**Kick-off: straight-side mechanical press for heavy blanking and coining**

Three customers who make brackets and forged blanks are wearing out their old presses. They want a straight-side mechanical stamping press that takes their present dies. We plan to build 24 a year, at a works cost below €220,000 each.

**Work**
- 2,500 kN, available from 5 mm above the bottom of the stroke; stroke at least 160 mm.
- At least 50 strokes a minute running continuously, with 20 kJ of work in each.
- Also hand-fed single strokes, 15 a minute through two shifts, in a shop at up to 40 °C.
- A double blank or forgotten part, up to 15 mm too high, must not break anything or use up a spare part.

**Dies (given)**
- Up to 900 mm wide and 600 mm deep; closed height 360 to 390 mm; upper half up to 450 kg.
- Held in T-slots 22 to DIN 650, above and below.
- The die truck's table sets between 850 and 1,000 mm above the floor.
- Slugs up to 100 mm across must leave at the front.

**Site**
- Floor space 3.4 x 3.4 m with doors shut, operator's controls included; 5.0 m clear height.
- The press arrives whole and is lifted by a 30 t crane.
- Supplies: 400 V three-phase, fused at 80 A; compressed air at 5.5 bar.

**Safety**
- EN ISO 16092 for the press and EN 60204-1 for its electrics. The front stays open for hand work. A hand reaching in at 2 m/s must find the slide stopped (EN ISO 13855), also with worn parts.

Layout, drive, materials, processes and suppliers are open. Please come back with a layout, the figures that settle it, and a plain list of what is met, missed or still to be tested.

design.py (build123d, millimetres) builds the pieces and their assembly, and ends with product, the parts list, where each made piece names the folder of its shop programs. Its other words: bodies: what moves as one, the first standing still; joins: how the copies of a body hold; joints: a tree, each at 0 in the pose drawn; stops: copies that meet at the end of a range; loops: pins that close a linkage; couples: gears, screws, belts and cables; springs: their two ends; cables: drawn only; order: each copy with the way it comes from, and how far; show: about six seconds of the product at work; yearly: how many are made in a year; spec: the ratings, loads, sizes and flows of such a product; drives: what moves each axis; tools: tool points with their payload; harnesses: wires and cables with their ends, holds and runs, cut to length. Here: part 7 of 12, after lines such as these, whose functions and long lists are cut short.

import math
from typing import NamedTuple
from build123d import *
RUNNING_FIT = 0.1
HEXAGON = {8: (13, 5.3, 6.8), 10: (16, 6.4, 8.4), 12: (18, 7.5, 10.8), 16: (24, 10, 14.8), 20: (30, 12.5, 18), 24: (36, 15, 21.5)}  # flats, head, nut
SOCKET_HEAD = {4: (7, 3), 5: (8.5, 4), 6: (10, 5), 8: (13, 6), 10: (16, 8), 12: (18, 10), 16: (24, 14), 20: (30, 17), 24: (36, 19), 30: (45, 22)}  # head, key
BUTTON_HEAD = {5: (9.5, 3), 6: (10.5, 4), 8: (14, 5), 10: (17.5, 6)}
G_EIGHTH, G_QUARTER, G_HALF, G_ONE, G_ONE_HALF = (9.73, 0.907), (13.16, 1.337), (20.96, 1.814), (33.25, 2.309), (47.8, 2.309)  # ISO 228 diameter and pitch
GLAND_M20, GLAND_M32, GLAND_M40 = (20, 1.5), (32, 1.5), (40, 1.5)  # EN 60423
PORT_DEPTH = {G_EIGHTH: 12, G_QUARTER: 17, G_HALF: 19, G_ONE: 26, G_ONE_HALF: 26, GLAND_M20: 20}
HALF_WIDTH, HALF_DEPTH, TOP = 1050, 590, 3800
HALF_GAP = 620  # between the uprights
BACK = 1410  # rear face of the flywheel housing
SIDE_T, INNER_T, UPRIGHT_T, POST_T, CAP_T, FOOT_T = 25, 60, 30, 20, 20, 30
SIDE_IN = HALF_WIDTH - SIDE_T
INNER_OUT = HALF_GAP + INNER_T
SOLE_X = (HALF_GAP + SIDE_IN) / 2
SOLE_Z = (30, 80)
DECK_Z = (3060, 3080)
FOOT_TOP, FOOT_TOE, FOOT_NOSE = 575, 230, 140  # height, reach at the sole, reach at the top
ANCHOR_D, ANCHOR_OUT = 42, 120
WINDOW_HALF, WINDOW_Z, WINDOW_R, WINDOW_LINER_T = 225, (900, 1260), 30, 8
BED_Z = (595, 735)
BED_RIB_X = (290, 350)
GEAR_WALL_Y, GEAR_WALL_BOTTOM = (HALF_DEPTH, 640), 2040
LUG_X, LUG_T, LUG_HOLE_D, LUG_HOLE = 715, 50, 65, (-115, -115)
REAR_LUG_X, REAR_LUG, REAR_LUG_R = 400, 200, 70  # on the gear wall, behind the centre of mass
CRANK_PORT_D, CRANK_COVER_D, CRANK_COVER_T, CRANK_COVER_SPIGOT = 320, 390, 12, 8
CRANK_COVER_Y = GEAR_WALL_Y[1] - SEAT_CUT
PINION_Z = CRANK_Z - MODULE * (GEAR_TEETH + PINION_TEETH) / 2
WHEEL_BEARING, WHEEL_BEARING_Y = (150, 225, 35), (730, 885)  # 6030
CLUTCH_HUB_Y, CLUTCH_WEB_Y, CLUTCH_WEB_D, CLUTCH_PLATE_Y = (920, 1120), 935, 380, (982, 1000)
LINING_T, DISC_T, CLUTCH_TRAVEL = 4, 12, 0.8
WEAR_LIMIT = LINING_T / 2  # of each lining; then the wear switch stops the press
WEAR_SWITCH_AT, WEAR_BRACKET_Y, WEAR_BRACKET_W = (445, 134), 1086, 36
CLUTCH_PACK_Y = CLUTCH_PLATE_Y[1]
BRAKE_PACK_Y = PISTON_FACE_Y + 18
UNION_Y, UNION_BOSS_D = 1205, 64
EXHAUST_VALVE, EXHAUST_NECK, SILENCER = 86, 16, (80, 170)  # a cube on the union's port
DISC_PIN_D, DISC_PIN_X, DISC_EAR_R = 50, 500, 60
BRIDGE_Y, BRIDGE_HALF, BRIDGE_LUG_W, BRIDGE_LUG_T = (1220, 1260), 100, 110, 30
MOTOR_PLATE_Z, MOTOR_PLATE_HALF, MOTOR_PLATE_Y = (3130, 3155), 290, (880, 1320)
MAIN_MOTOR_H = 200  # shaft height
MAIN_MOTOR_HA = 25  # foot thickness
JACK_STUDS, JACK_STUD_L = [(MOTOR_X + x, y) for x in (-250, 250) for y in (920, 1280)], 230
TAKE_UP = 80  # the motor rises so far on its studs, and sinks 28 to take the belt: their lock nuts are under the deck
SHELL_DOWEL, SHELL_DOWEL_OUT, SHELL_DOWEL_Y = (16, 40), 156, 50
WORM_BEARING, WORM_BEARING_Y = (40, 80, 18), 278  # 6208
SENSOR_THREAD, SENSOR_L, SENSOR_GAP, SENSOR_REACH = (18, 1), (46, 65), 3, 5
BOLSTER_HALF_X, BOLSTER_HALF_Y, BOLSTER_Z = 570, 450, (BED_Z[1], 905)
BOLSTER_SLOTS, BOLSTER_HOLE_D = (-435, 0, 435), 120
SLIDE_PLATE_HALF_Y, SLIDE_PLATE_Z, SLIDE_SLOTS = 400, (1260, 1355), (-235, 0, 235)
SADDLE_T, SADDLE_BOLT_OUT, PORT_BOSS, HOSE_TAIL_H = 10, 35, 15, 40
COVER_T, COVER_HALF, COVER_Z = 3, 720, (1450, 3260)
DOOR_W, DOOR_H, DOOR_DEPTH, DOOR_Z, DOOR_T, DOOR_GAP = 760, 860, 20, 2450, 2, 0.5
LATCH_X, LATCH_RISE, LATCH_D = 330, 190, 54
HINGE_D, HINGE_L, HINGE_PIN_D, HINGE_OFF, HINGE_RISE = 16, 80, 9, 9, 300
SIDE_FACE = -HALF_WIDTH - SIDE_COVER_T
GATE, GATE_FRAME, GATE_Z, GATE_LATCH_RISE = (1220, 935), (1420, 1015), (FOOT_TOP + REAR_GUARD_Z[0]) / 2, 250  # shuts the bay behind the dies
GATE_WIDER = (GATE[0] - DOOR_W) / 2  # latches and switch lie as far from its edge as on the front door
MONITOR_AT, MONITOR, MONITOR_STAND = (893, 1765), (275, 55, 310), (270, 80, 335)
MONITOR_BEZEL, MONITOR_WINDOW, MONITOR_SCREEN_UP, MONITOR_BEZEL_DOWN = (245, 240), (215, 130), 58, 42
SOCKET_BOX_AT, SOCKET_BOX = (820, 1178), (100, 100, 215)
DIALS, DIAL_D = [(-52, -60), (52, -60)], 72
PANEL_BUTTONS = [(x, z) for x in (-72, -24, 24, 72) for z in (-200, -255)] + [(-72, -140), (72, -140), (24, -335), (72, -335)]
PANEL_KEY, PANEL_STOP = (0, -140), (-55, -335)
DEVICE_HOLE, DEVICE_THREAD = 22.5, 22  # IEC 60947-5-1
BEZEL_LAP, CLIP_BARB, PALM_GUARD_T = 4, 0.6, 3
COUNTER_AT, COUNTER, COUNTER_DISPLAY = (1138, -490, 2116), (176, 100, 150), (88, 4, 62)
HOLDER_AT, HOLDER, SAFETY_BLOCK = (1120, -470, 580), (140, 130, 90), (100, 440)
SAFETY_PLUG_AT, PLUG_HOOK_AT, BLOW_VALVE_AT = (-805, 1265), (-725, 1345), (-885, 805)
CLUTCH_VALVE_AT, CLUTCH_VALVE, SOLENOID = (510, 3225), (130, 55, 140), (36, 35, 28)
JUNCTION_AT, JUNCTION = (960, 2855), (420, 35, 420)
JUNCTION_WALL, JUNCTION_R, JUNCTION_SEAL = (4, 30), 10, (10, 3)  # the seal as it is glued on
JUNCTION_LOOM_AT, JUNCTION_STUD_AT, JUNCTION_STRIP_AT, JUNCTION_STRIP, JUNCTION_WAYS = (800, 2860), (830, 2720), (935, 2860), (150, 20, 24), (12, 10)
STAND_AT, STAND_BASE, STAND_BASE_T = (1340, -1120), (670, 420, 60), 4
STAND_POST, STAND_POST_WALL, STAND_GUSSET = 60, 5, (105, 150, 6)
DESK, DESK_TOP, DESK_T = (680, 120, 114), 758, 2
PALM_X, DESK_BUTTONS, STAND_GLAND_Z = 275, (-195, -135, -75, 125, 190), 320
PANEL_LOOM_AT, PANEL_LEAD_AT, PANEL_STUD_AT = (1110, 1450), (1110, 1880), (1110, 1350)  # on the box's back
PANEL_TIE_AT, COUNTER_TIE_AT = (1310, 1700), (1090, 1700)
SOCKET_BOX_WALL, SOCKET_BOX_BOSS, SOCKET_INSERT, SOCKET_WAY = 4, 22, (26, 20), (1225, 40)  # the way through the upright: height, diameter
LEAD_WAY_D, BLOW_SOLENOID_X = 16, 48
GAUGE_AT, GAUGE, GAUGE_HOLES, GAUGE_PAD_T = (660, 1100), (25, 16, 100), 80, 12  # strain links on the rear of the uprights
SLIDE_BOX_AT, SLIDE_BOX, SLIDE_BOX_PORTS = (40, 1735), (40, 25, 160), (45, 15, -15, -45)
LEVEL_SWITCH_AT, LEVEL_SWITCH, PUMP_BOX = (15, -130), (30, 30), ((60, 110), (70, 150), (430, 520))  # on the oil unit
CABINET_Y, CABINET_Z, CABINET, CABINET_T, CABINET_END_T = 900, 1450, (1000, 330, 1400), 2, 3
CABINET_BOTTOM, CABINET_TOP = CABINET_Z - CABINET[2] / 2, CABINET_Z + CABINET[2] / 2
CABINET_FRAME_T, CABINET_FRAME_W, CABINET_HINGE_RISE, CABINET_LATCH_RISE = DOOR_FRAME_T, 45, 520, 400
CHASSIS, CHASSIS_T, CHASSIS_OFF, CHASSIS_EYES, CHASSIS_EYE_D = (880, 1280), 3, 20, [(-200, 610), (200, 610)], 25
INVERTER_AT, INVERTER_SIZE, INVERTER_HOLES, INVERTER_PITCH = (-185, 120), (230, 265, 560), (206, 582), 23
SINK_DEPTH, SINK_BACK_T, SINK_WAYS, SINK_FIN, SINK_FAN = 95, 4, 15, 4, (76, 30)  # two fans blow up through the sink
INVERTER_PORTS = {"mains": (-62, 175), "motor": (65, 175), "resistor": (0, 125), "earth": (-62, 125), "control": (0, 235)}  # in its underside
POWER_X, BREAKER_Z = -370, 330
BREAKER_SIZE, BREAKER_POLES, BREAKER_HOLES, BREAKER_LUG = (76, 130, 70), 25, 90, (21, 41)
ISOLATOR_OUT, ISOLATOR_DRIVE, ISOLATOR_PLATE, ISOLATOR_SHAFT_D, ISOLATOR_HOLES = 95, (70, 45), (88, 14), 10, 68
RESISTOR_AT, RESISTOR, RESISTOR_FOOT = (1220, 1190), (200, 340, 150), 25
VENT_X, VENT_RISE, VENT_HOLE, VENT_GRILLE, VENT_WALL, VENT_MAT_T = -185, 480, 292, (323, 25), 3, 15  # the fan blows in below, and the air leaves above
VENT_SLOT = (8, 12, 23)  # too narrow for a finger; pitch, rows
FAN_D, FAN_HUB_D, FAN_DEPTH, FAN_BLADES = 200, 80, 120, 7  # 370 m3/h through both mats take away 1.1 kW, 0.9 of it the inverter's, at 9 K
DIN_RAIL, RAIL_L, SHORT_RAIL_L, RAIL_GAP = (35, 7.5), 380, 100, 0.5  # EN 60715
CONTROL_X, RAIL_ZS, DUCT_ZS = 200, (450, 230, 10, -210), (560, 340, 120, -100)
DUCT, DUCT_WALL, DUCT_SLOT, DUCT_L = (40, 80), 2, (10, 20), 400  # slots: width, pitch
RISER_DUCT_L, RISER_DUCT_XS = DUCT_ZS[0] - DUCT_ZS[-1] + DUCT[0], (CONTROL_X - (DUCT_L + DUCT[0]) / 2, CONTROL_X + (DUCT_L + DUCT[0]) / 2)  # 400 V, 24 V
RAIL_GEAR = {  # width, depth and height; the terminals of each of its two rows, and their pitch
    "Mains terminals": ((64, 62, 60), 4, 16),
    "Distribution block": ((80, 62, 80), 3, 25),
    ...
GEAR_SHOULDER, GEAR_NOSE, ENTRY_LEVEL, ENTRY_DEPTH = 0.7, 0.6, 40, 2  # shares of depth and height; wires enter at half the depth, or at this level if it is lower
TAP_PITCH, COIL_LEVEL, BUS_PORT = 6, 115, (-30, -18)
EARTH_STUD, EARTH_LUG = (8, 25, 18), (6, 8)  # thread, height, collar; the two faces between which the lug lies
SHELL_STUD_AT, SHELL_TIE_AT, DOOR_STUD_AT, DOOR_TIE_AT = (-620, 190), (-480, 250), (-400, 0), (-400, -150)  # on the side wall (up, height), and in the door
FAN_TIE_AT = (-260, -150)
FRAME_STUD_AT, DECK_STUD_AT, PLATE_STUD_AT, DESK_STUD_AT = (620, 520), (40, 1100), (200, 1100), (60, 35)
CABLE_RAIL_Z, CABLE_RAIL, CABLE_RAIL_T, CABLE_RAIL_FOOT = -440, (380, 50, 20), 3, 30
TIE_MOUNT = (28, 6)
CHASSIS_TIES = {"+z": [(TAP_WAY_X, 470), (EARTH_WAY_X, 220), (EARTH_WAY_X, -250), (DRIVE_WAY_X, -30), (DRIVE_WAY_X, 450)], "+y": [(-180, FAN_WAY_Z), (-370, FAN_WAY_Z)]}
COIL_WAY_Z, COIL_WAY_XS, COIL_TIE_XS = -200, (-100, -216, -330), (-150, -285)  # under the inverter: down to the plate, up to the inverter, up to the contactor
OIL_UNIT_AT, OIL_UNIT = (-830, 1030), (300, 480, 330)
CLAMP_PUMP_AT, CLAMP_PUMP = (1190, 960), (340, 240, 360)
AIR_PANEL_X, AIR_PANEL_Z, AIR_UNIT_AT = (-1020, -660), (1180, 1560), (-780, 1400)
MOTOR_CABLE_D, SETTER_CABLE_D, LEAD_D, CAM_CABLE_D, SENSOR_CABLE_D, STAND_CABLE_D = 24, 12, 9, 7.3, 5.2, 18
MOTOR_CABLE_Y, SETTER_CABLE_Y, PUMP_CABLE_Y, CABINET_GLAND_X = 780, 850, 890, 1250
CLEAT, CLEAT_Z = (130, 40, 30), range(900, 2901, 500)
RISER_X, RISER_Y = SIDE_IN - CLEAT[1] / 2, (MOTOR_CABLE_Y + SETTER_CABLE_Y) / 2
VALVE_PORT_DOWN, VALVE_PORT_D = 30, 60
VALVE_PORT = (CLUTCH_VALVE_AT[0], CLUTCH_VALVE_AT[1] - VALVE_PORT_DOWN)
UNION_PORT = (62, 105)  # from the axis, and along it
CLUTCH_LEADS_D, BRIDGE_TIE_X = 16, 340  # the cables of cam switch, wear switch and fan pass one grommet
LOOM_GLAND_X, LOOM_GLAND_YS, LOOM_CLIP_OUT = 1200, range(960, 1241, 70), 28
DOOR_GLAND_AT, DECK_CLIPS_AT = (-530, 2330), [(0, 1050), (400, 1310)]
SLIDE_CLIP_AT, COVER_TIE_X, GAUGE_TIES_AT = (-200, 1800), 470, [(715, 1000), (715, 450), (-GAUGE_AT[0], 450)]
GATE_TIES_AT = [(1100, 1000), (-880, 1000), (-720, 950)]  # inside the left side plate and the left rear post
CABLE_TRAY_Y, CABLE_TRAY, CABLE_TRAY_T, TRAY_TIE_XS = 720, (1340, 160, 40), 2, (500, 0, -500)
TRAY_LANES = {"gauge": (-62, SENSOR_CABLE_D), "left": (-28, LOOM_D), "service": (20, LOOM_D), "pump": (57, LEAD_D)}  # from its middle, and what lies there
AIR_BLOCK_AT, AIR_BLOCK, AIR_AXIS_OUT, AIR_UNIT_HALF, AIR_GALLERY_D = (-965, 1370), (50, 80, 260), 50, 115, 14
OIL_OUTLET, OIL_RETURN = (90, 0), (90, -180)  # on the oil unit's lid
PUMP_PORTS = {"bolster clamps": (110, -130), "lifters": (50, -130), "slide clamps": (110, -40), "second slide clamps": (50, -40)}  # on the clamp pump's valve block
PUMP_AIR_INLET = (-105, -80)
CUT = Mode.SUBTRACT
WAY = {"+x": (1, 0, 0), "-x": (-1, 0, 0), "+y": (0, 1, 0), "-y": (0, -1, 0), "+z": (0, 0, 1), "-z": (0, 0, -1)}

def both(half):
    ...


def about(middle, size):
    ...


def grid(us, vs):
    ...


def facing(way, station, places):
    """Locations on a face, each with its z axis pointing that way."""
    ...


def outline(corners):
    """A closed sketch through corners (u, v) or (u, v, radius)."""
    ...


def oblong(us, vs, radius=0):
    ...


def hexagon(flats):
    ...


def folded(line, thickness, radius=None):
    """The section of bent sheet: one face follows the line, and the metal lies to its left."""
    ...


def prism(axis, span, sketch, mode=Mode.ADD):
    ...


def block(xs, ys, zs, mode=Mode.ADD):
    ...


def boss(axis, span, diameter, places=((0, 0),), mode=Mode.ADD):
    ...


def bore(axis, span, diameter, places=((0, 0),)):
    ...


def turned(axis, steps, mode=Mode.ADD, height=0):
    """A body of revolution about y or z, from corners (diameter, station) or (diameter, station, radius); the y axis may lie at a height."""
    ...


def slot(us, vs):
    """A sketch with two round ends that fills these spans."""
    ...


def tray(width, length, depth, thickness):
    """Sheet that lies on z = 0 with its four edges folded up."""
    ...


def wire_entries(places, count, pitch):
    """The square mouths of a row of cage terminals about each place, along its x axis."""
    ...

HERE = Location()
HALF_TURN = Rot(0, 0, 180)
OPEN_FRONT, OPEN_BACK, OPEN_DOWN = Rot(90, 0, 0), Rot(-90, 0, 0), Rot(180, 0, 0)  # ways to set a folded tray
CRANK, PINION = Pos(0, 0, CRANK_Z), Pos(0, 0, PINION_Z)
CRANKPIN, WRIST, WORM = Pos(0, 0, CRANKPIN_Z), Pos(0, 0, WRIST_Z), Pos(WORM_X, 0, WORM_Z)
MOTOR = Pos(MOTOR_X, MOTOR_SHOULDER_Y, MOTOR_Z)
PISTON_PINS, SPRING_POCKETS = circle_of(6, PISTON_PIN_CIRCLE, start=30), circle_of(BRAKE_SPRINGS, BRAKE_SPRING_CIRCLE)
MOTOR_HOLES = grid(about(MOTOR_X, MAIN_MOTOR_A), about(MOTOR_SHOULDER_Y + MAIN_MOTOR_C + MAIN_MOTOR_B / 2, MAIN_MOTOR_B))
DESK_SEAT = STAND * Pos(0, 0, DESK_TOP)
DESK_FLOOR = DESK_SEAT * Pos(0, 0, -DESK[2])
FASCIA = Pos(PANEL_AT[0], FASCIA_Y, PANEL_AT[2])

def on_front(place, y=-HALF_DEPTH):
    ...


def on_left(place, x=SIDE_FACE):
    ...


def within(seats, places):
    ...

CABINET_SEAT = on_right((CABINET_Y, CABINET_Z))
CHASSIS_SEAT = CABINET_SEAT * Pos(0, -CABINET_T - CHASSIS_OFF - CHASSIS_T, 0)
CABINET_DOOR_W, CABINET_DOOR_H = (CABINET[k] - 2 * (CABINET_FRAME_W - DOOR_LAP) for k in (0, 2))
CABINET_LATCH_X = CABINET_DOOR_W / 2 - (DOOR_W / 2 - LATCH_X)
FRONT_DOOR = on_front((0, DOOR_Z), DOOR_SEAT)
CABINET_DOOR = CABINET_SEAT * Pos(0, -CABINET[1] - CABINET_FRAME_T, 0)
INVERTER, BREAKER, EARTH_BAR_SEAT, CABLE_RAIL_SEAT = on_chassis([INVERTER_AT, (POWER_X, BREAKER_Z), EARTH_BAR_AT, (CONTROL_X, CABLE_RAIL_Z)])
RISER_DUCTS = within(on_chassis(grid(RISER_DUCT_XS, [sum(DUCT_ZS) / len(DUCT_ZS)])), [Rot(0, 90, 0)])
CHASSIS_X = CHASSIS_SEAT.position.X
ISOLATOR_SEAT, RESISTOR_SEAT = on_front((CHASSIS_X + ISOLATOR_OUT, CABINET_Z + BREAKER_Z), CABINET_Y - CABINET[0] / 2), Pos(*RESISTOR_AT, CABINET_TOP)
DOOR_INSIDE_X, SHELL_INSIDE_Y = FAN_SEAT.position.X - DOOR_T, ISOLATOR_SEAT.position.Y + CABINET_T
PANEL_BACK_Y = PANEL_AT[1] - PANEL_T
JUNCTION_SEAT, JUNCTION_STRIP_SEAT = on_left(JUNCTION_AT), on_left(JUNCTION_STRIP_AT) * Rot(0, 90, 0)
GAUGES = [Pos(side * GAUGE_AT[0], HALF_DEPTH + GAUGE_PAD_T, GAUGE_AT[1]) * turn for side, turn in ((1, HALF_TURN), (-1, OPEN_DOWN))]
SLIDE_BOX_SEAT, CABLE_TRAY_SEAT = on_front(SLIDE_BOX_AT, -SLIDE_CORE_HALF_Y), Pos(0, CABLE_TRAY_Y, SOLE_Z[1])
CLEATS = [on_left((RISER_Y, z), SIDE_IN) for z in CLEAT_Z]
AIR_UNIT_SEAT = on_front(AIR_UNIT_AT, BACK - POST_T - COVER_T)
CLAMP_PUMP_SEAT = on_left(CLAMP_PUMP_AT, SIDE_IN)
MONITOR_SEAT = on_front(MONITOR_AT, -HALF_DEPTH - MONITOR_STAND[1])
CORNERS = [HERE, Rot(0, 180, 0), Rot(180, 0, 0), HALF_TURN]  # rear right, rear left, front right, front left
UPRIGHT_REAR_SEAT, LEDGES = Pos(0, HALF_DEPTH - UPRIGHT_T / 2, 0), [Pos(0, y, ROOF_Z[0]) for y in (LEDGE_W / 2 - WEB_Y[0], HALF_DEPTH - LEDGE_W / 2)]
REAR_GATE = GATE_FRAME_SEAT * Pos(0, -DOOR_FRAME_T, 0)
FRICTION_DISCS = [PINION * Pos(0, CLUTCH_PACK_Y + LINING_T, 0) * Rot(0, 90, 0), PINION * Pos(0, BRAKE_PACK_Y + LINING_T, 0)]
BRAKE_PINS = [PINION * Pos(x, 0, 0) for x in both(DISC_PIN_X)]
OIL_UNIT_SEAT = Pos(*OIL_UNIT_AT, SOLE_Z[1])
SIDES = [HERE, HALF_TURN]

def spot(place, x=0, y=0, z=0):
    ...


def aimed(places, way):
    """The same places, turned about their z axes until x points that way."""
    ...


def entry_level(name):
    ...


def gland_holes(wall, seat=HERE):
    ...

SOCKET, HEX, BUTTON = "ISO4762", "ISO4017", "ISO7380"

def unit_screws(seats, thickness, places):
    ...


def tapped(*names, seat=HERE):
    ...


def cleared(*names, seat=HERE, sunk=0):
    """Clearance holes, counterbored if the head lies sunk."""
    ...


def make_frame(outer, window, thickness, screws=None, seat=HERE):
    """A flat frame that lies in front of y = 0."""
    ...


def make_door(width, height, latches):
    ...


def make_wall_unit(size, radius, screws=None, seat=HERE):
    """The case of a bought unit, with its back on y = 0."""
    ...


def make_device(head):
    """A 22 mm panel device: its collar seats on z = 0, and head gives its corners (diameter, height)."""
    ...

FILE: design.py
def make_selector(diameter):
    with BuildPart() as selector:
        add(make_device([(diameter, 0), (diameter, 4), (28, 4), (28, 14, 2)]))
        prism("z", (14, 32), oblong(both(3), both(13), 2))
    return selector.part


def make_palm_guard():
    with BuildPart() as guard:
        turned("z", [(DEVICE_HOLE, 0), (90, 0, 3), (90, 32), (84, 32), (84, PALM_GUARD_T), (DEVICE_HOLE, PALM_GUARD_T)])
    return guard.part


def make_ring_nut():
    with BuildPart() as nut:
        prism("z", (-6, 0), hexagon(27))
        bore("z", (-6, 0), DEVICE_THREAD)
    return nut.part


def make_counter():
    with BuildPart() as case:
        add(make_wall_unit(COUNTER, 3))
        block((-COUNTER[0] / 2, 4 - COUNTER[0] / 2), (0, 30), both(COUNTER[2] / 2 - 10))
        cleared("Counter screw", seat=Pos(*COUNTER_AT))
    return case.part


def make_block_holder():
    with BuildPart() as holder:
        tray(*HOLDER, COVER_T)
        cleared("Holder screw", seat=Pos(*HOLDER_AT))
    return holder.part


def make_safety_block():
    side, height = SAFETY_BLOCK
    with BuildPart() as prop:
        prism("z", (0, height), oblong(both(side / 2 - 6), both(side / 2 - 6), 8))
        for span in ((0, 15), (height - 15, height)):
            prism("z", span, oblong(both(side / 2), both(side / 2), 4))
    return prop.part


def make_safety_socket():
    with BuildPart() as socket:
        add(make_wall_unit((80, 6, 80), 6, "Safety socket screw", on_front(SAFETY_PLUG_AT)))
        boss("y", (-25, 0), 56)
    return socket.part


def make_safety_plug():
    with BuildPart() as plug:
        turned("y", [(0, -25), (60, -25), (60, -65, 10), (0, -65)])
    return plug.part


def make_plug_hook():
    with BuildPart() as cleat:
        add(make_wall_unit((26, 6, 90), 6, "Plug hook screw", on_front(PLUG_HOOK_AT)))
        boss("y", (-30, 0), 22, grid([0], both(32)))
    return cleat.part


def make_blow_valve():
    with BuildPart() as valve:
        add(make_wall_unit((70, 40, 60), 4, "Blow valve screw", on_front(BLOW_VALVE_AT)))
        for x in both(BLOW_SOLENOID_X):  # solenoids
            prism("y", (-44, -2), oblong(about(x, 30), both(38), 5))
        bore("y", (-PORT_DEPTH[G_QUARTER], 0), G_QUARTER[0])
    return valve.part


def make_clutch_valve():
    with BuildPart() as valve:
        add(make_wall_unit(CLUTCH_VALVE, 6, "Clutch valve screw", on_left(CLUTCH_VALVE_AT)))
        boss("z", (0, CLUTCH_VALVE[2] / 2 + SOLENOID[1]), SOLENOID[0], grid(both(SOLENOID[2]), [-CLUTCH_VALVE[1] / 2]))  # the two solenoids
        bore("y", (-18, 0), G_ONE[0], grid([0], both(VALVE_PORT_DOWN)))
    return valve.part


def make_socket_box():
    """Open toward the upright; the insert of the stand's socket stands in its floor."""
    width, depth, height = SOCKET_BOX
    floor = SOCKET_BOX_WALL - height / 2
    with BuildPart() as box:
        add(make_wall_unit(SOCKET_BOX, 6, "Socket box screw", on_front(SOCKET_BOX_AT)))
        prism("y", (SOCKET_BOX_WALL - depth, 0), oblong((SOCKET_BOX_BOSS - width / 2, width / 2 - SOCKET_BOX_WALL), both(-floor), 3), CUT)
        boss("z", (floor, floor + SOCKET_INSERT[1]), SOCKET_INSERT[0], [(0, -depth / 2)])
    return box.part


def make_junction_wall(side):
    """The upper or the lower half of the junction box's wall, which is welded to the side cover."""
    (thickness, height), half = JUNCTION_WALL, side * JUNCTION[0] / 2
    with BuildPart() as wall:
        prism("y", (-height, 0), folded([(half, 0), (half, half), (-half, half), (-half, 0)], thickness, JUNCTION_R - thickness))
        gland_holes("Junction wall", JUNCTION_SEAT)
    return wall.part


def make_upper_junction_wall():
    return make_junction_wall(1)


def make_lower_junction_wall():
    return make_junction_wall(-1)


def junction_outline(inset=0):
    return oblong(both(JUNCTION[0] / 2 - inset), both(JUNCTION[2] / 2 - inset), JUNCTION_R - inset)


def make_junction_lid():
    with BuildPart() as lid:
        prism("y", (-JUNCTION[1], COVER_T - JUNCTION[1]), junction_outline())
        cleared("Junction screw", seat=JUNCTION_SEAT)
        gland_holes("Junction lid", JUNCTION_SEAT)
    return lid.part


def make_junction_seal():
    span = (COVER_T - JUNCTION[1], COVER_T - JUNCTION[1] + JUNCTION_SEAL[1])
    with BuildPart() as seal:
        prism("y", span, junction_outline())
        prism("y", span, junction_outline(JUNCTION_SEAL[0]), CUT)
    return seal.part


def make_terminal_bar(size, ways, screws, seat):
    """Wires enter from above and below, and are clamped from the front."""
    _, depth, height = size
    with BuildPart() as bar:
        add(make_wall_unit(size, 2, screws, seat))
        wire_entries(rows(height, depth / 2) + facing("-y", -depth, [(0, 0)]), *ways)
    return bar.part


def make_gauge_pad():
    with BuildPart() as pad:
        block(both(GAUGE[0] / 2), (0, GAUGE_PAD_T), about(GAUGE_HOLES / 2, GAUGE[2] - GAUGE_HOLES))
        tapped("Gauge screw", seat=GAUGES[0])
    return pad.part


def make_strain_link():
    with BuildPart() as link:
        add(make_wall_unit(GAUGE, 3, "Gauge screw", GAUGES[0]))
        bore("y", (-GAUGE[1], 0), 14, grid(both(GAUGE[0] / 2), [0]))  # the waist that carries its bridge
    return link.part


def make_slide_box():
    with BuildPart() as box:
        add(make_wall_unit(SLIDE_BOX, 8, "Slide box screw", SLIDE_BOX_SEAT))
        boss("y", (-SLIDE_BOX[1] - 2, 0), 16, grid([0], SLIDE_BOX_PORTS))  # M12 sockets
    return box.part


# ======== Two-hand stand ========

def make_stand_base():
    with BuildPart() as base:
        tray(*STAND_BASE, STAND_BASE_T)
    return base.part


def make_stand_post():
    span = (STAND_BASE[2], DESK_TOP - DESK[2])
    with BuildPart() as post:
        prism("z", span, oblong(both(STAND_POST / 2), both(STAND_POST / 2), 2 * STAND_POST_WALL))
        prism("z", span, oblong(*[both(STAND_POST / 2 - STAND_POST_WALL)] * 2, STAND_POST_WALL), CUT)
        bore("x", (0, STAND_POST), GLAND_M32[0], [(0, STAND_GLAND_Z)])
    return post.part


def make_stand_gusset():
    reach, height, thickness = STAND_GUSSET
    with BuildPart() as gusset:
        prism("y", both(thickness / 2), outline([(0, 0), (reach, 0), (reach, 15), (15, height), (0, height)]))
    return gusset.part


def make_desk_floor():
    half = DESK[0] / 2 - DESK_T
    with BuildPart() as floor:
        prism("y", both(DESK[1] / 2 - 2 * DESK_T), folded([(-half, 35), (-half, 0), (half, 0), (half, 35)], COVER_T))
        bore("z", (0, COVER_T), 40)
        tapped("Desk screw", seat=DESK_FLOOR)
    return floor.part


def make_desk():
    with BuildPart() as desk:
        tray(*DESK, DESK_T)
        bore("z", (0, DESK_T), DEVICE_HOLE, grid((0, *both(PALM_X), *DESK_BUTTONS), [0]))
        cleared("Desk screw", seat=DESK_SEAT * OPEN_DOWN)
    return desk.part


# ======== Cabinet and supply units ========

def make_cabinet_shell():
    half, depth = CABINET[0] / 2, CABINET[1]
    with BuildPart() as shell:
        prism("z", both(CABINET[2] / 2 - CABINET_END_T), folded([(half, -depth), (half, 0), (-half, 0), (-half, -depth)], CABINET_T))
        bore("x", (-half, 0), ISOLATOR_SHAFT_D + 6, [spot(CABINET_SEAT.inverse() * ISOLATOR_SEAT)[1:]])
        cleared("Cabinet bolt", "Isolator screw", seat=CABINET_SEAT)
    return shell.part


def make_cabinet_end(name, level):
    with BuildPart() as plate:
        block((HALF_WIDTH, HALF_WIDTH + CABINET[1]), about(CABINET_Y, CABINET[0]), (level, level + CABINET_END_T))
        gland_holes(name)
        tapped("Resistor screw")
    return plate.part


def make_cabinet_roof():
    return make_cabinet_end("Cabinet roof", CABINET_TOP - CABINET_END_T)


def make_cabinet_floor():
    return make_cabinet_end("Cabinet floor", CABINET_BOTTOM)


def make_cable_cleat():
    with BuildPart() as cleat:
        add(make_wall_unit(CLEAT, 3, "Cleat screw", CLEATS[0]))
        for diameter, y in ((MOTOR_CABLE_D, MOTOR_CABLE_Y), (SETTER_CABLE_D, SETTER_CABLE_Y)):
            bore("z", both(CLEAT[2]), diameter, [(RISER_Y - y, -CLEAT[1] / 2)])
    return cleat.part


def make_cabinet_frame():
    return make_frame((CABINET[0], CABINET[2]), [CABINET[k] - 2 * CABINET_FRAME_W for k in (0, 2)], CABINET_FRAME_T)


def make_cabinet_door():
    with BuildPart() as door:
        add(make_door(CABINET_DOOR_W, CABINET_DOOR_H, grid([CABINET_LATCH_X], both(CABINET_LATCH_RISE))))
        for rise in both(VENT_RISE):
            block(about(VENT_X, VENT_HOLE), about(rise, VENT_HOLE), (0, DOOR_T), CUT)
    return door.part


def make_vent():
    """A louvred grille that holds a filter mat and snaps into the door."""
    (side, depth), half = VENT_GRILLE, VENT_HOLE / 2
    with BuildPart() as vent:
        prism("y", (-depth, 0), oblong(both(side / 2), both(side / 2), 8))
        block(both(half), (0, depth), both(half))
        block(both(half - VENT_WALL), (VENT_WALL - depth, depth - VENT_WALL), both(half - VENT_WALL), CUT)
        bore("y", (0, depth), FAN_D + 4)
        with Locations(*facing("-y", -depth, [(0, 0)])), GridLocations(half, VENT_SLOT[1], 2, VENT_SLOT[2]):
            Box(half - 12, VENT_SLOT[0], 2 * VENT_WALL, mode=CUT)
        for wall, out in zip(both(half), both(CLIP_BARB)):
            prism("x", both(half / 2), outline([(DOOR_T, wall), (DOOR_T, wall + out), (DOOR_T + 4, wall)]))
    return vent.part


def make_vent_mat():
    inside, back = VENT_HOLE / 2 - VENT_WALL, VENT_WALL - VENT_GRILLE[1]
    with BuildPart() as mat:
        block(both(inside), (back, back + VENT_MAT_T), both(inside))
    return mat.part


def make_filter_fan():
    tube, spider = (VENT_GRILLE[1], FAN_DEPTH), (FAN_DEPTH - 10, FAN_DEPTH)
    with BuildPart() as fan:
        add(make_vent())
        boss("y", tube, FAN_D + 4 + 2 * VENT_WALL)
        block(both(25), (tube[0], 70), (0, VENT_HOLE / 2 - 10))  # terminal box
        bore("y", tube, FAN_D + 4)
        block(both(FAN_D / 2 + VENT_WALL), spider, both(5))
        block(both(5), spider, both(FAN_D / 2 + VENT_WALL))
        boss("y", (50, FAN_DEPTH), FAN_HUB_D - 10)  # stator
    return fan.part


def make_fan_rotor():
    with BuildPart() as rotor:
        boss("y", (40, 100), FAN_HUB_D)
        with Locations(*facing("+y", 70, [(0, 0)])), PolarLocations(FAN_D / 3 - 2, FAN_BLADES):
            Box(FAN_D / 3 - 2, 55, 2, rotation=(35, 0, 0))
        bore("y", (50, FAN_DEPTH), FAN_HUB_D - 10 + RUNNING_FIT)
    return rotor.part


def make_brake_resistor():
    """Wound tubes in a slotted hood, with the terminal box in front."""
    width, length, height = RESISTOR
    inside = (60 - length / 2, length / 2 - 2)
    with BuildPart() as resistor:
        block(both(width / 2), both(length / 2 + RESISTOR_FOOT), (0, 2))
        block(both(width / 2), both(length / 2), (0, height))
        block(both(width / 2 - 2), inside, (2, height - 2), CUT)
        with Locations((0, sum(inside) / 2, height / 2 + 5)), GridLocations(1, 20, 1, 13):
            Box(width, 8, height - 50, mode=CUT)
            Box(width - 40, 8, height, mode=CUT)
        boss("y", inside, 40, grid((-55, 0, 55), [0.6 * height]))
        cleared("Resistor screw", seat=RESISTOR_SEAT)
    return resistor.part


def make_chassis_plate():
    with BuildPart() as plate:
        prism("y", (0, CHASSIS_T), oblong(both(CHASSIS[0] / 2), both(CHASSIS[1] / 2), 5))
        bore("y", (0, CHASSIS_T), CHASSIS_EYE_D, CHASSIS_EYES)  # for lifting hooks
        cleared("Cabinet bolt", seat=CHASSIS_SEAT)
        tapped("Inverter screw", "Breaker screw", "Rail screw", "Duct screw", "Earth bar screw", "Cable rail screw", seat=CHASSIS_SEAT)
    return plate.part


def inverter_port(name):
    along, level = INVERTER_PORTS[name]
    return facing("-z", -INVERTER_SIZE[2] / 2, [(along, -level)])[0]


def make_inverter():
    width, depth, height = INVERTER_SIZE
    with BuildPart() as case:
        prism("y", (-depth, -SINK_DEPTH), oblong(both(width / 2), both(height / 2), 6))
        block(both(40), (-depth - 5, -depth), (60, 190))  # keypad
        block(both(30), (-depth - 5, -depth - 4), (140, 180), CUT)
        for port, count in (("mains", 3), ("motor", 4), ("resistor", 3), ("earth", 1)):
            wire_entries([inverter_port(port)], count, INVERTER_PITCH)
        wire_entries([inverter_port("control")], 6, TAP_PITCH)
    return case.part

def make_inverter_sink():
    width, _, height = INVERTER_SIZE
    (fan_d, fan_h), pitch, fans = SINK_FAN, (width - 4 * SINK_FIN) / SINK_WAYS, grid(both(width / 4), [-SINK_DEPTH / 2])
    mouth = (-height / 2, fan_h - height / 2)
    with BuildPart() as sink:
        add(make_wall_unit((width, SINK_BACK_T, height + 40), 3, "Inverter screw", INVERTER))
        block(both(width / 2), (-SINK_DEPTH, 0), both(height / 2))
        with Locations((0, -SINK_DEPTH / 2, fan_h)), GridLocations(pitch, 1, SINK_WAYS, 1):
            Box(pitch - SINK_FIN, fan_d + 2, height, mode=CUT)
        bore("z", mouth, fan_d, fans)
        boss("z", mouth, fan_d / 2.5, fans)
        with Locations(*facing("+z", sum(mouth) / 2, fans)), PolarLocations(fan_d / 3.2, 5):
            Box(fan_d / 3.2, 20, 1.5, rotation=(35, 0, 0))
    return sink.part


def make_breaker():
    """With its rotary drive, which takes the handle's shaft from the side."""
    width, height, depth = BREAKER_SIZE
    with BuildPart() as case:
        block(both(width / 2), both(height / 2), (0, depth))
        for x, side in grid((-BREAKER_POLES, 0, BREAKER_POLES), both(1)):
            block(about(x, 0.7 * BREAKER_POLES), about(side * height / 2, 0.22 * height), (BREAKER_LUG[0], depth), CUT)
        bore("z", (0, depth), 5.4, grid(both(BREAKER_POLES / 2), both(BREAKER_HOLES / 2)))
        block(both(width / 2), both(ISOLATOR_DRIVE[0] / 2), (depth, depth + ISOLATOR_DRIVE[1]))
        bore("x", (-width / 2, 0), ISOLATOR_SHAFT_D + RUNNING_FIT, [(0, ISOLATOR_OUT)])
    return case.part


def breaker_rows():
    return [place for way in ("+y", "-y") for place in facing(way, WAY[way][1] * BREAKER_SIZE[1] / 2, [(0, sum(BREAKER_LUG) / 2)])]


def make_breaker_pads():
    height = BREAKER_SIZE[1]
    with BuildPart() as pads:
        for x, y in grid((-BREAKER_POLES, 0, BREAKER_POLES), both(0.445 * height)):
            block(about(x, 0.66 * BREAKER_POLES), about(y, 0.11 * height), BREAKER_LUG)
            boss("z", (BREAKER_LUG[1], BREAKER_LUG[1] + 5), 10, [(x, y)])  # clamping screw
        wire_entries(breaker_rows(), 3, BREAKER_POLES)
    return pads.part


def make_isolator_plate():
    side, depth = ISOLATOR_PLATE
    with BuildPart() as plate:
        prism("y", (-depth, 0), oblong(both(side / 2), both(side / 2), 8))
        bore("y", (-depth, 0), ISOLATOR_SHAFT_D + RUNNING_FIT)
        bore("y", (-4, 0), 2 * ISOLATOR_SHAFT_D + 1)
        tapped("Isolator screw", seat=ISOLATOR_SEAT)
    return plate.part


def make_isolator_handle():
    face = -ISOLATOR_PLATE[1]
    with BuildPart() as handle:
        boss("y", (face, CABINET[0] / 2 + POWER_X - 5), ISOLATOR_SHAFT_D)
        boss("y", (-4 + RUNNING_FIT, -1), 2 * ISOLATOR_SHAFT_D)  # keeps it in the plate
        boss("y", (face - 10, face), 64)
        prism("y", (face - 36, face), slot(both(9), both(40)))
        bore("x", both(9), 8, grid([face - 22], (-20, 0, 20)))  # for padlocks
    return handle.part


def make_din_rail(length, seat):  # EN 60715, 35 x 7.5
    half = [(0, 13.5), (-6.5, 13.5), (-6.5, 17.5), (-7.5, 17.5), (-7.5, 12.5), (-1, 12.5)]
    with BuildPart() as rail:
        prism("x", both(length / 2), outline(half + [(y, -z) for y, z in half[::-1]]))
        cleared("Rail screw", seat=seat)
    return rail.part


def rows(height, level):
    """The middles of a unit's upper and lower row of terminals."""
    return [place for way in ("+z", "-z") for place in facing(way, WAY[way][2] * height / 2, [(0, -level)])]


def make_rail_device(name):
    (width, depth, height), count, pitch = RAIL_GEAR[name]
    with BuildPart() as device:
        block(both(width / 2), (-GEAR_SHOULDER * depth, -4), both(height / 2))
        block(both(width / 2), (-depth, -4), both(GEAR_NOSE * height / 2))
        block(both(width), (-DIN_RAIL[1], 1 - DIN_RAIL[1]), both(DIN_RAIL[0] / 2), CUT)
        block(both(width), (1 - DIN_RAIL[1], 0), both(DIN_RAIL[0] / 2 - 0.5), CUT)  # the catches snap over the rail's edges
        if count:
            wire_entries(rows(height, entry_level(name)) + facing("-y", -GEAR_SHOULDER * depth, grid([0], both(0.4 * height))), count, pitch)
    return device.part


def tap_row():
    return facing("-y", -RAIL_GEAR["Distribution block"][0][1], [(0, 0)])[0]


def make_distribution_block():
    with BuildPart() as distributor:
        add(make_rail_device("Distribution block"))
        wire_entries([tap_row()], 12, TAP_PITCH)
    return distributor.part


def coil_row():
    return rows(GEAR_NOSE * RAIL_GEAR["Contactor"][0][2], COIL_LEVEL)[1]


def make_contactor():
    with BuildPart() as contactor:
        add(make_rail_device("Contactor"))
        wire_entries([coil_row()], 4, TAP_PITCH)
    return contactor.part


def make_circuit_breaker():
    width, depth, _ = RAIL_GEAR["Circuit breaker"][0]
    with BuildPart() as breaker:
        add(make_rail_device("Circuit breaker"))
        prism("x", both(width / 2 - 4), outline([(-depth, -4), (-depth - 10, 6, 1), (-depth - 8, 11, 1), (-depth, 8)]))  # toggle, on
    return breaker.part


def make_control_module(name):
    (width, depth, height), count, pitch = RAIL_GEAR[name]
    with BuildPart() as module:
        add(make_rail_device(name))
        with Locations((0, -depth, 0.22 * height)), GridLocations(pitch, 1, count, 1):
            Box(2, 1, 2, mode=CUT)  # lamps
        block(both(width / 2 - 4), about(-depth, 1), (0, 0.14 * height), CUT)  # label field
    return module.part


def make_duct(length, seat, gaps=()):
    """Slotted wiring duct along x; its fingers are broken out at the gaps, where other ducts join."""
    (width, height), (slot_w, pitch) = DUCT, DUCT_SLOT
    inner, top = width / 2 - DUCT_WALL, DUCT_WALL - height
    half = [(0, width / 2), (top, width / 2), (top, inner - CLIP_BARB), (top + 2, inner - CLIP_BARB), (top + 2, inner), (-DUCT_WALL, inner)]
    with BuildPart() as duct:
        prism("x", both(length / 2), outline(half + [(y, -z) for y, z in half[::-1]]))
        with Locations((0, -height / 2 - 10, 0)):
            with GridLocations(pitch, 1, length // pitch - 1, 1):
                Box(slot_w, height, width, mode=CUT)
        for x in gaps:
            block(about(x, 2 * pitch + slot_w), (-height, -10), both(width), CUT)
        cleared("Duct screw", seat=seat)
    return duct.part


def make_riser_duct():
    return make_duct(RISER_DUCT_L, RISER_DUCTS[0], [z - sum(DUCT_ZS) / len(DUCT_ZS) for z in DUCT_ZS])


def make_duct_lid(length):
    width, height = DUCT
    lip, under = width / 2 - DUCT_WALL - CLIP_BARB, DUCT_WALL - height
    half = [(-height, width / 2), (under, width / 2), (under, lip), (under + 2, lip), (under + 2, lip + CLIP_BARB), (under + 5, lip), (under + 5, lip - 1.2), (under, lip - 1.2)]
    with BuildPart() as lid:
        prism("x", both(length / 2 - RAIL_GAP), outline(half + [(y, -z) for y, z in half[::-1]]))
    return lid.part


def make_cable_rail():
    """The looms are tied to it below their terminals."""
    length, depth, width = CABLE_RAIL
    half = [(length / 2 + CABLE_RAIL_FOOT, 0), (length / 2, 0), (length / 2, CABLE_RAIL_T - depth)]
    with BuildPart() as rail:
        prism("z", both(width / 2), folded(half + [(-x, y) for x, y in half[::-1]], CABLE_RAIL_T))
        for y, side in grid(LOOM_GLAND_YS, both(7)):
            prism("y", (-depth, CABLE_RAIL_T - depth), slot(about(y + side - CABINET_Y - CONTROL_X, 4), both(5)), CUT)
        cleared("Cable rail screw", seat=CABLE_RAIL_SEAT)
    return rail.part


def make_cable_tray():
    """Bridges the two sole plates behind the bed; ties pass through its slots."""
    length, width, height = CABLE_TRAY
    with BuildPart() as channel:
        prism("x", both(length / 2), folded([(-width / 2, height), (-width / 2, 0), (width / 2, 0), (width / 2, height)], CABLE_TRAY_T))
        for x, (y, diameter) in grid(TRAY_TIE_XS, TRAY_LANES.values()):
            for side in both(max(5, diameter / 3)):
                prism("z", (0, CABLE_TRAY_T), slot(about(x, 20), about(y + side, 4)), CUT)
        cleared("Cable tray screw", seat=CABLE_TRAY_SEAT)
    return channel.part


def make_tie_mount():
    """The bundle lies along x, and the tie passes under the bridge."""
    side, height = TIE_MOUNT
    with BuildPart() as mount:
        prism("z", (0, 2), oblong(both(side / 2), both(side / 2), 2))
        block(both(6), both(6), (2, height))
        block(both(3), both(7), (2, 4), CUT)
    return mount.part


def make_earth_stud():
    d, height, collar = EARTH_STUD
    flats, _, nut = HEXAGON[d]
    with BuildPart() as stud:
        boss("z", (0, height), d)
        boss("z", (0, EARTH_LUG[0]), collar)
        boss("z", (EARTH_LUG[1], EARTH_LUG[1] + 2), collar)  # contact washer
        prism("z", (EARTH_LUG[1], EARTH_LUG[1] + 2 + nut), hexagon(flats))
    return stud.part


def make_oil_unit():
    width, length, height = OIL_UNIT
    with BuildPart() as unit:
        block(both(width / 2), both(length / 2 + 40), (0, 6))
        prism("z", (6, height), oblong(both(width / 2), both(length / 2), 15))
        prism("z", (9, height - 5), oblong(both(width / 2 - 3), both(length / 2 - 3), 12), CUT)
        boss("z", (height, height + 230), 140, [(0, 110)])  # pump motor
        block(*PUMP_BOX)  # its terminal box
        boss("z", (height, height + LEVEL_SWITCH[1]), LEVEL_SWITCH[0], [LEVEL_SWITCH_AT])
        boss("z", (height, height + 140), 80, [(-60, -60)])  # filter
        boss("z", (height, height + 45), 60, [(-60, -170)])  # filler and breather
        prism("x", (-width / 2 - 15, -width / 2), slot(both(15), (height - 190, height - 40)))  # level gauge
        for at, size in ((OIL_OUTLET, G_QUARTER), (OIL_RETURN, G_ONE)):
            boss("z", (height - 18, height), round(size[0]) + PORT_BOSS, [at])
            bore("z", (height - 18, height), size[0], [at])
        cleared("Oil unit bolt", seat=OIL_UNIT_SEAT)
    return unit.part


def make_clamp_pump():
    width, depth, height = CLAMP_PUMP
    with BuildPart() as unit:
        add(make_wall_unit((width, 10, height + 60), 5, "Clamp pump screw", CLAMP_PUMP_SEAT))
        prism("y", (80 - depth, 0), oblong((-30, width / 2), both(height / 2), 8))  # oil tank
        prism("y", (20 - depth, 0), oblong((20, 140), (-160, 0), 4))  # four seat valves, each with non-return valve and pressure switch
        block((-140, -30), (-100, 0), both(40))
        boss("z", (20 - height / 2, height / 2 - 60), 120, [PUMP_AIR_INLET])  # air motor
        boss("z", (-height / 2, 0), 20, [PUMP_AIR_INLET])
        bore("z", (-height / 2, 30 - height / 2), 8, [PUMP_AIR_INLET])
        boss("y", (-depth, 0), 18, PUMP_PORTS.values())
        bore("y", (-depth, 30 - depth), 4, PUMP_PORTS.values())
    return unit.part


def make_air_panel():
    with BuildPart() as panel:
        prism("y", (BACK - POST_T - COVER_T, BACK - POST_T), oblong(AIR_PANEL_X, AIR_PANEL_Z, 5))
        cleared("Air panel screw", "Air unit screw", "Air block screw")
    return panel.part


def make_air_unit():
    with BuildPart() as unit:
        add(make_wall_unit((30, 5, 140), 4, "Air unit screw", AIR_UNIT_SEAT))
        block(both(15), (-20, 0), both(35))
        block(both(AIR_UNIT_HALF), about(-AIR_AXIS_OUT, 70), both(35))
        boss("z", (-147, 0), 56, grid(both(78), [-50]))  # filter and lubricator bowls
        boss("z", (0, 100), 48, [(78, -50)])  # regulator
        boss("y", (-108, -50), 50, [(78, 0)])  # gauge
        bore("x", both(AIR_UNIT_HALF), AIR_GALLERY_D, [(-AIR_AXIS_OUT, 0)])
        for x in both(AIR_UNIT_HALF):
            bore("x", about(x, 2 * PORT_DEPTH[G_HALF]), G_HALF[0], [(-AIR_AXIS_OUT, 0)])
    return unit.part


# ======== Standard fasteners ========

def make_screw(standard, d, length):
    with BuildPart() as screw:
        boss("z", (-length, 0), d)
        chamfer(screw.edges().sort_by(Axis.Z)[0], min(0.6, d / 10))
        if standard == HEX:
            prism("z", (0, HEXAGON[d][1]), hexagon(HEXAGON[d][0]))
        elif standard == SOCKET:
            head_d, key = SOCKET_HEAD[d]
            boss("z", (0, d), head_d)
            prism("z", (0.45 * d, d), hexagon(key), CUT)
        else:
            head_d, key = BUTTON_HEAD[d]
            turned("z", [(0, 0), (head_d, 0), (head_d, 0.55 * d, 0.45 * d), (0, 0.55 * d)])
            prism("z", (0.2 * d, d), hexagon(key), CUT)
    return screw.part


def make_nut(d, size=None):
    flats, height = size or HEXAGON[d][::2]
    with BuildPart() as nut:
        prism("z", (0, height), hexagon(flats))
        bore("z", (0, height), d)
    return nut.part


def make_dowel(diameter, length):
    with BuildPart() as dowel:
        boss("z", (0, length), diameter)
        chamfer(dowel.edges().filter_by(GeomType.CIRCLE), 0.6)
    return dowel.part


# ======== Places of the pieces that come more than once ========

FEET = [Pos(0, -HALF_DEPTH, 0), Pos(0, BACK, 0) * HALF_TURN]
CAM_SWITCH_SEAT = CRANK * Pos(0, CRANK_COVER_Y + CRANK_COVER_T, 0)
WHEEL_BEARINGS = [PINION * Pos(0, y, 0) * OPEN_BACK for y in WHEEL_BEARING_Y]
WORM_BEARINGS = within([WORM, WORM * HALF_TURN], [Pos(0, WORM_BEARING_Y, 0) * OPEN_BACK])
MOTOR_FEET = MOTOR * Pos(0, 0, -MAIN_MOTOR_H) * Rot(0, 0, -90)
CLAMP_FACES = [(BOLSTER_SLOTS[::2], BOLSTER_Z[1], HERE), (SLIDE_SLOTS[::2], SLIDE_PLATE_Z[0], Rot(0, 180, 0))]
DOOR_SKIN = Pos(0, -DOOR_DEPTH - DOOR_GAP, 0) * OPEN_BACK
HINGES = [seat * Pos(-width / 2 - HINGE_OFF, -HINGE_OFF, z)
          for seat, width, rise in ((FRONT_DOOR, DOOR_W, HINGE_RISE), (CABINET_DOOR, CABINET_DOOR_W, CABINET_HINGE_RISE), (REAR_GATE, GATE[0], HINGE_RISE)) for z in both(rise)]
LATCHES = (within(FRONT_DOOR, facing("-y", -DOOR_DEPTH - DOOR_GAP, grid([LATCH_X], both(LATCH_RISE))))
           + within(CABINET_DOOR, facing("-y", -DOOR_DEPTH - DOOR_GAP, grid([CABINET_LATCH_X], both(CABINET_LATCH_RISE))))
           + within(REAR_GATE, facing("-y", -DOOR_DEPTH - DOOR_GAP, grid([LATCH_X + GATE_WIDER], both(GATE_LATCH_RISE)))))
UNION_SEAT = PINION * Pos(0, UNION_Y, 0)
EXHAUST_VALVE_SEAT = aimed(within(UNION_SEAT, facing("-x", -UNION_PORT[0], [(UNION_PORT[1], 0)])), "-z")[0]
EXHAUST_INLET = Pos(0, 0, EXHAUST_NECK + EXHAUST_VALVE)
WEAR_SWITCH_SEAT = PINION * facing("+y", BRAKE_PACK_Y + LINING_T + DISC_T + WEAR_LIMIT + SENSOR_REACH, [WEAR_SWITCH_AT])[0]
MONITOR_FACE = MONITOR_SEAT * Pos(0, -MONITOR[1], MONITOR_SCREEN_UP)


def on_fascia(places):
    return within(FASCIA, facing("-y", 0, places))


def on_desk(xs):
    return within(DESK_SEAT, facing("+z", 0, grid(xs, [0])))


PUSH_BUTTONS = on_fascia(PANEL_BUTTONS) + on_desk(DESK_BUTTONS)
STOP_BUTTONS = on_fascia([PANEL_STOP]) + on_desk([0])
MODE_DIALS, KEY_SWITCHES, PALM_GUARDS = on_fascia(DIALS), on_fascia([PANEL_KEY]), on_desk(both(PALM_X))
PANEL_DEVICES, DESK_DEVICES = on_fascia([*PANEL_BUTTONS, *DIALS, PANEL_KEY, PANEL_STOP]), on_desk((0, *both(PALM_X), *DESK_BUTTONS))
EARTH_STUDS = {  # by what they are welded to
    "Cabinet shell": facing("+y", SHELL_INSIDE_Y, [(CHASSIS_X + SHELL_STUD_AT[1], CABINET_Z + SHELL_STUD_AT[0])]),
    "Cabinet door": facing("-x", DOOR_INSIDE_X, [(CABINET_Y + DOOR_STUD_AT[0], CABINET_Z + DOOR_STUD_AT[1])]),
    "Right side plate": facing("+x", HALF_WIDTH, [FRAME_STUD_AT]),
    "Deck": facing("+z", DECK_Z[1], [DECK_STUD_AT]),
    "Motor plate": facing("+z", MOTOR_PLATE_Z[1], [PLATE_STUD_AT]),
    "Panel box": facing("-y", PANEL_BACK_Y, [PANEL_STUD_AT]),
    "Desk floor": within(DESK_FLOOR, facing("+z", COVER_T, [DESK_STUD_AT])),
    "Side cover": facing("-x", SIDE_FACE, [JUNCTION_STUD_AT]),
}
TIE_MOUNTS = [  # what they are glued to, their places, and the diameter of the bundle on each
    ("Chassis plate", aimed(unit_screws(CHASSIS_SEAT, 0, CHASSIS_TIES["+z"]), "+z"), (15, 9, 9, 12, 12)),
    ("Chassis plate", aimed(unit_screws(CHASSIS_SEAT, 0, CHASSIS_TIES["+y"]), "+y"), (LEAD_D, 14)),
    ("Cabinet shell", aimed(facing("+y", SHELL_INSIDE_Y, [(CHASSIS_X + SHELL_TIE_AT[1], CABINET_Z + SHELL_TIE_AT[0])]), "+z"), [14]),
    ("Cabinet door", aimed(facing("-x", DOOR_INSIDE_X, [(CABINET_Y + DOOR_TIE_AT[0], CABINET_Z + DOOR_TIE_AT[1])]), "+z"), [14]),
    ("Panel box", aimed(facing("-y", PANEL_BACK_Y, [PANEL_TIE_AT]), "+z"), [16]),
    ("Left rear post", facing("-y", BACK - POST_T, [GATE_TIES_AT[2]]), [SENSOR_CABLE_D]),
    ("Upright rear-1", aimed(facing("+y", HALF_DEPTH, GAUGE_TIES_AT[:2]), "+z"), 2 * [SENSOR_CABLE_D]),
    ("Upright rear-2", aimed(facing("+y", HALF_DEPTH, GAUGE_TIES_AT[2:]), "+z"), [SENSOR_CABLE_D]),
    ("Chassis plate", aimed(unit_screws(CHASSIS_SEAT, 0, grid(COIL_TIE_XS, [COIL_WAY_Z])), "+y"), (6.5, 4.5)),
    ("Cabinet door", aimed(facing("-x", DOOR_INSIDE_X, [(CABINET_Y + FAN_TIE_AT[0], CABINET_Z + FAN_TIE_AT[1])]), "+z"), [LEAD_D]),
    ("Panel box", aimed(facing("-y", PANEL_BACK_Y, [COUNTER_TIE_AT]), "+z"), [4]),
    ("Front cover", facing("+y", -HALF_DEPTH, [(COVER_TIE_X, DOOR_GLAND_AT[1])]), [SENSOR_CABLE_D]),
    ("Left side plate", facing("+x", -SIDE_IN, [GATE_TIES_AT[0]]), [SENSOR_CABLE_D]),
    ("Left rear post", facing("-y", BACK - POST_T, [GATE_TIES_AT[1]]), [SENSOR_CABLE_D]),
    ("Brake bridge", aimed(facing("+y", BRIDGE_Y[1], [(BRIDGE_TIE_X, PINION_Z - BRIDGE_HALF / 2)]), "+z"), [LEAD_D]),
]

PLACES = {
    "Inner plate": [HERE, HALF_TURN],
    "Upright rear": within(UPRIGHT_REAR_SEAT, SIDES),
    "Window liner": within([Pos(x, 0, sum(WINDOW_Z) / 2) for x in both((SIDE_IN + INNER_OUT) / 2)], [HERE, OPEN_DOWN]),
    "Foot gusset": within(FEET, [Pos(x, 0, 0) for x in both(HALF_GAP + FOOT_T / 2)]),
    "Foot cap": within(FEET, [Pos(x, -FOOT_NOSE / 2, FOOT_TOP - FOOT_T / 2) for x in both(SOLE_X + FOOT_T / 2)]),
    "Bed rib": [Pos(x, 0, (SOLE_Z[1] + BED_Z[0]) / 2) for x in both(sum(BED_RIB_X) / 2)],
    "Roof ledge": LEDGES,
    "Lifting lug": [on_front((x, TOP)) for x in both(LUG_X)],
    "Rear lifting lug": [Pos(x, sum(GEAR_WALL_Y) / 2, TOP) for x in both(REAR_LUG_X)],
    "Bridge lug": within(PINION, CORNERS[:2]),
    "Floor pad": within(FEET, [Pos(x, -ANCHOR_OUT, 0) for x in both(SOLE_X)]),
    "Main bush": within(CRANK, [HERE, HALF_TURN]),
    "Flywheel bearing outer": WHEEL_BEARINGS,
    "Flywheel bearing inner": WHEEL_BEARINGS,
    "Drive pin": [PINION * Pos(0, 0, z) for z in both(DISC_PIN_X)],
    "Piston pin": [PINION * Pos(x, 0, z) for x, z in PISTON_PINS],
    "Friction disc": FRICTION_DISCS,
    "Round bush": within(FRICTION_DISCS, [Pos(-DISC_PIN_X, 0, 0)]),
    "Slotted bush": within(FRICTION_DISCS, [Pos(DISC_PIN_X, 0, 0)]),
    "Friction lining": [PINION * Pos(0, pack + y, 0) for pack in (CLUTCH_PACK_Y, BRAKE_PACK_Y) for y in (0, LINING_T + DISC_T)],
    "Brake spring": within(PINION, facing("+y", CLUTCH_PLATE_Y[1], SPRING_POCKETS)),
    "Brake pin": BRAKE_PINS,
    "Clutch hose tail": facing("+x", SIDE_FACE, [VALVE_PORT]) + [EXHAUST_VALVE_SEAT * EXHAUST_INLET],
    "Motor nut": facing("+z", MOTOR_PLATE_Z[1] + MAIN_MOTOR_HA, MOTOR_HOLES),
    "Jack stud": facing("+z", MOTOR_PLATE_Z[1] + TAKE_UP + 25, JACK_STUDS),
    "Jack nut": [place for z in (DECK_Z[0] - HEXAGON[24][2], MOTOR_PLATE_Z[0] - HEXAGON[24][2], MOTOR_PLATE_Z[1]) for place in facing("+z", z, JACK_STUDS)],
    "Big end shell": within(CRANKPIN, [HERE, OPEN_DOWN]),
    "Shell dowel": within([CRANKPIN, CRANKPIN * OPEN_DOWN], [Pos(0, SHELL_DOWEL_Y, SHELL_DOWEL_OUT)]),
    "Worm bearing outer": WORM_BEARINGS,
    "Worm bearing inner": WORM_BEARINGS,
